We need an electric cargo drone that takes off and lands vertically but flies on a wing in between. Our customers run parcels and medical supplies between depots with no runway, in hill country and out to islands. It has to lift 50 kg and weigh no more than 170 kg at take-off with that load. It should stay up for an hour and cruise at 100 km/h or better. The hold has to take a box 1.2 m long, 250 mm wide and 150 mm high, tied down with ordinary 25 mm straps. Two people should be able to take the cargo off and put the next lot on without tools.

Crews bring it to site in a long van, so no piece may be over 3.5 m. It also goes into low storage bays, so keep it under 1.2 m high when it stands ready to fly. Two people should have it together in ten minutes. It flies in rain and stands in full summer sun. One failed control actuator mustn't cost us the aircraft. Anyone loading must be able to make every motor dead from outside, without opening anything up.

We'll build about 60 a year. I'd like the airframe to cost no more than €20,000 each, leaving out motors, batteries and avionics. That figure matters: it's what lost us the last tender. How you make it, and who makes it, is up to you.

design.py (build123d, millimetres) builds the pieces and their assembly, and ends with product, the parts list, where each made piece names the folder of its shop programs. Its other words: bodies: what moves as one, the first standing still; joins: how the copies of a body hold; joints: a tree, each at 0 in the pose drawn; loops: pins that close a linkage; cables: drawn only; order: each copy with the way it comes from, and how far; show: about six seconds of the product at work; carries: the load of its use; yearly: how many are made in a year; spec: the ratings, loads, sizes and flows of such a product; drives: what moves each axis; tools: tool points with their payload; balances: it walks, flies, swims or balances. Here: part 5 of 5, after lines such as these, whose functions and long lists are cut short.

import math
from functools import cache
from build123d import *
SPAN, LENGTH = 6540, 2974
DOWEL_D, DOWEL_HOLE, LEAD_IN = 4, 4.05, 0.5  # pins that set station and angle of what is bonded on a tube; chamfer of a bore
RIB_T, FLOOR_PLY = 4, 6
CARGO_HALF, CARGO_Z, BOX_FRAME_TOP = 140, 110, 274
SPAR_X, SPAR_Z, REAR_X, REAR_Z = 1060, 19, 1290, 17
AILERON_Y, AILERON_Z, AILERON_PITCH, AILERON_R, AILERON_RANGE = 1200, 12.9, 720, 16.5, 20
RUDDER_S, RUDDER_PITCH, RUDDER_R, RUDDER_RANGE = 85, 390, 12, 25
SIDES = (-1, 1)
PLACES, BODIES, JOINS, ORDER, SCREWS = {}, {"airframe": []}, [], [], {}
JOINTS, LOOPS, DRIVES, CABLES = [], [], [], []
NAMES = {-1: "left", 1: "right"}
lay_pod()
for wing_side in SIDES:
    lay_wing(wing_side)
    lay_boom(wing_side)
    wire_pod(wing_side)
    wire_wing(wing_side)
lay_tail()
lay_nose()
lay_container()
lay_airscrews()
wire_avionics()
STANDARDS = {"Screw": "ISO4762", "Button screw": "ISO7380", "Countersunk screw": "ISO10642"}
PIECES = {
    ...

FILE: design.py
    **{f"Dowel {DOWEL_D}x{length}": {"bought": f"ISO2338 {DOWEL_D}x{length}", "finish": "stainless steel"} for length in (8, 10)},
    **{name: {"bought": f"{STANDARDS[kind]} M{d}x{length}", "finish": "blackened steel" if kind == "Button screw" else "stainless steel"} for name, (kind, d, length) in SCREWS.items()},
}


def spinning(kind, turns):
    return {joint["name"]: turns * 360 * hand for joint, hand in zip([j for j in JOINTS if j["name"].endswith(kind)], (-1, 1, 1, -1))}


def deflected(aileron, ruddervator):
    return {f"{NAMES[side]} {end} {kind} servo": angle for side in SIDES for end in ("inner", "outer") for kind, angle in (("aileron", side * aileron), ("ruddervator", ruddervator))}


product = {
    "name": "Electric VTOL fixed-wing cargo drone",
    "yearly": 60,
    "pieces": PIECES,
    "bodies": BODIES,
    "joins": JOINS,
    "joints": JOINTS,
    "loops": LOOPS,
    "drives": DRIVES,
    "tools": [{"on": "Cargo floor-1", "at": [SPAR_X, 0, CARGO_Z + FLOOR_PLY], "payload_kg": 50}],
    "balances": True,
    "carries": [{"on": ["Cargo floor-1"], "newtons": 490}],
    # Rail 103.6 V, two packs in parallel: 340 A in hover, 1000 A for seconds with all six motors at their peak and the packs down to 92 V.
    #   Each pack has its own dock, 35 mm2 leads, 400 A fuse and 500 A contactor to the plus bar, and a lead back from the minus bar. Its monitor measures its current.
    #   4 lift motors, 85 A in hover, 218 A peak: 175 A fuse, 16 mm2 pair through the wing and boom connectors to a 250 A controller; three phases and a Hall lead to the motor.
    #   2 cruise motors, 27 A, 65 A peak: 80 A fuse, 10 mm2 pair to a 70 A controller; three phases and a Hall lead to the motor. The controllers brake; there is no other brake.
    # Rail 12 V, 60 A, from two converters, each on one pack's auxiliary terminal. It takes 50 A with all servos at their peak; one converter alone bears the rated 27 A.
    #   On the interface board each load has a plug-in fuse of its own: 8 servos (2.9 A rated, 5.8 A peak) 7.5 A; each of the autopilot's two feeds, and the radio, 2 A;
    #   each tip lamp, each contactor coil, and the transponder, 1 A. Two CAN buses reach servos, controllers and pack monitors; no 12 V goes to the last two.
    #   Two heading antennas (by the wing connectors' coaxial contacts), the array antenna and four hoses go straight to the autopilot; three whip aerials to radio and transponder.
    # Stop circuit, twice: 12 V, fuse, one pole of the arming plug, contactor coil (0.4 A). Pulling the plug cuts all six motors; the avionics stay live until the master switch turns the packs off.
    # The charge socket feeds each pack's auxiliary terminal with 40 A, by a 6 mm2 pair and the pack's 50 A fuse, so that neither hatch nor packs come off between flights.
    "cables": CABLES,
    "order": ORDER,
    "show": [
        {"move": deflected(AILERON_RANGE, RUDDER_RANGE), "seconds": 0.6, "light": True},
        {"move": deflected(-AILERON_RANGE, -RUDDER_RANGE), "seconds": 0.8},
        {"move": {**deflected(0, 0), **spinning("rotor", 3)}, "seconds": 1.5, "steady": True},
        {"move": {**spinning("rotor", 6), **spinning("propeller", 3)}, "seconds": 1.5, "steady": True},
        {"move": {**deflected(AILERON_RANGE / 2, -RUDDER_RANGE / 2), **spinning("propeller", 6)}, "seconds": 1, "steady": True},
        {"move": {**deflected(0, 0), **spinning("propeller", 8)}, "seconds": 0.7, "steady": True},
    ],
    "spec": {"size": [None, SPAN, 1000], "grams": 120000, "volts": 103.6, "run_hours": 1},
}
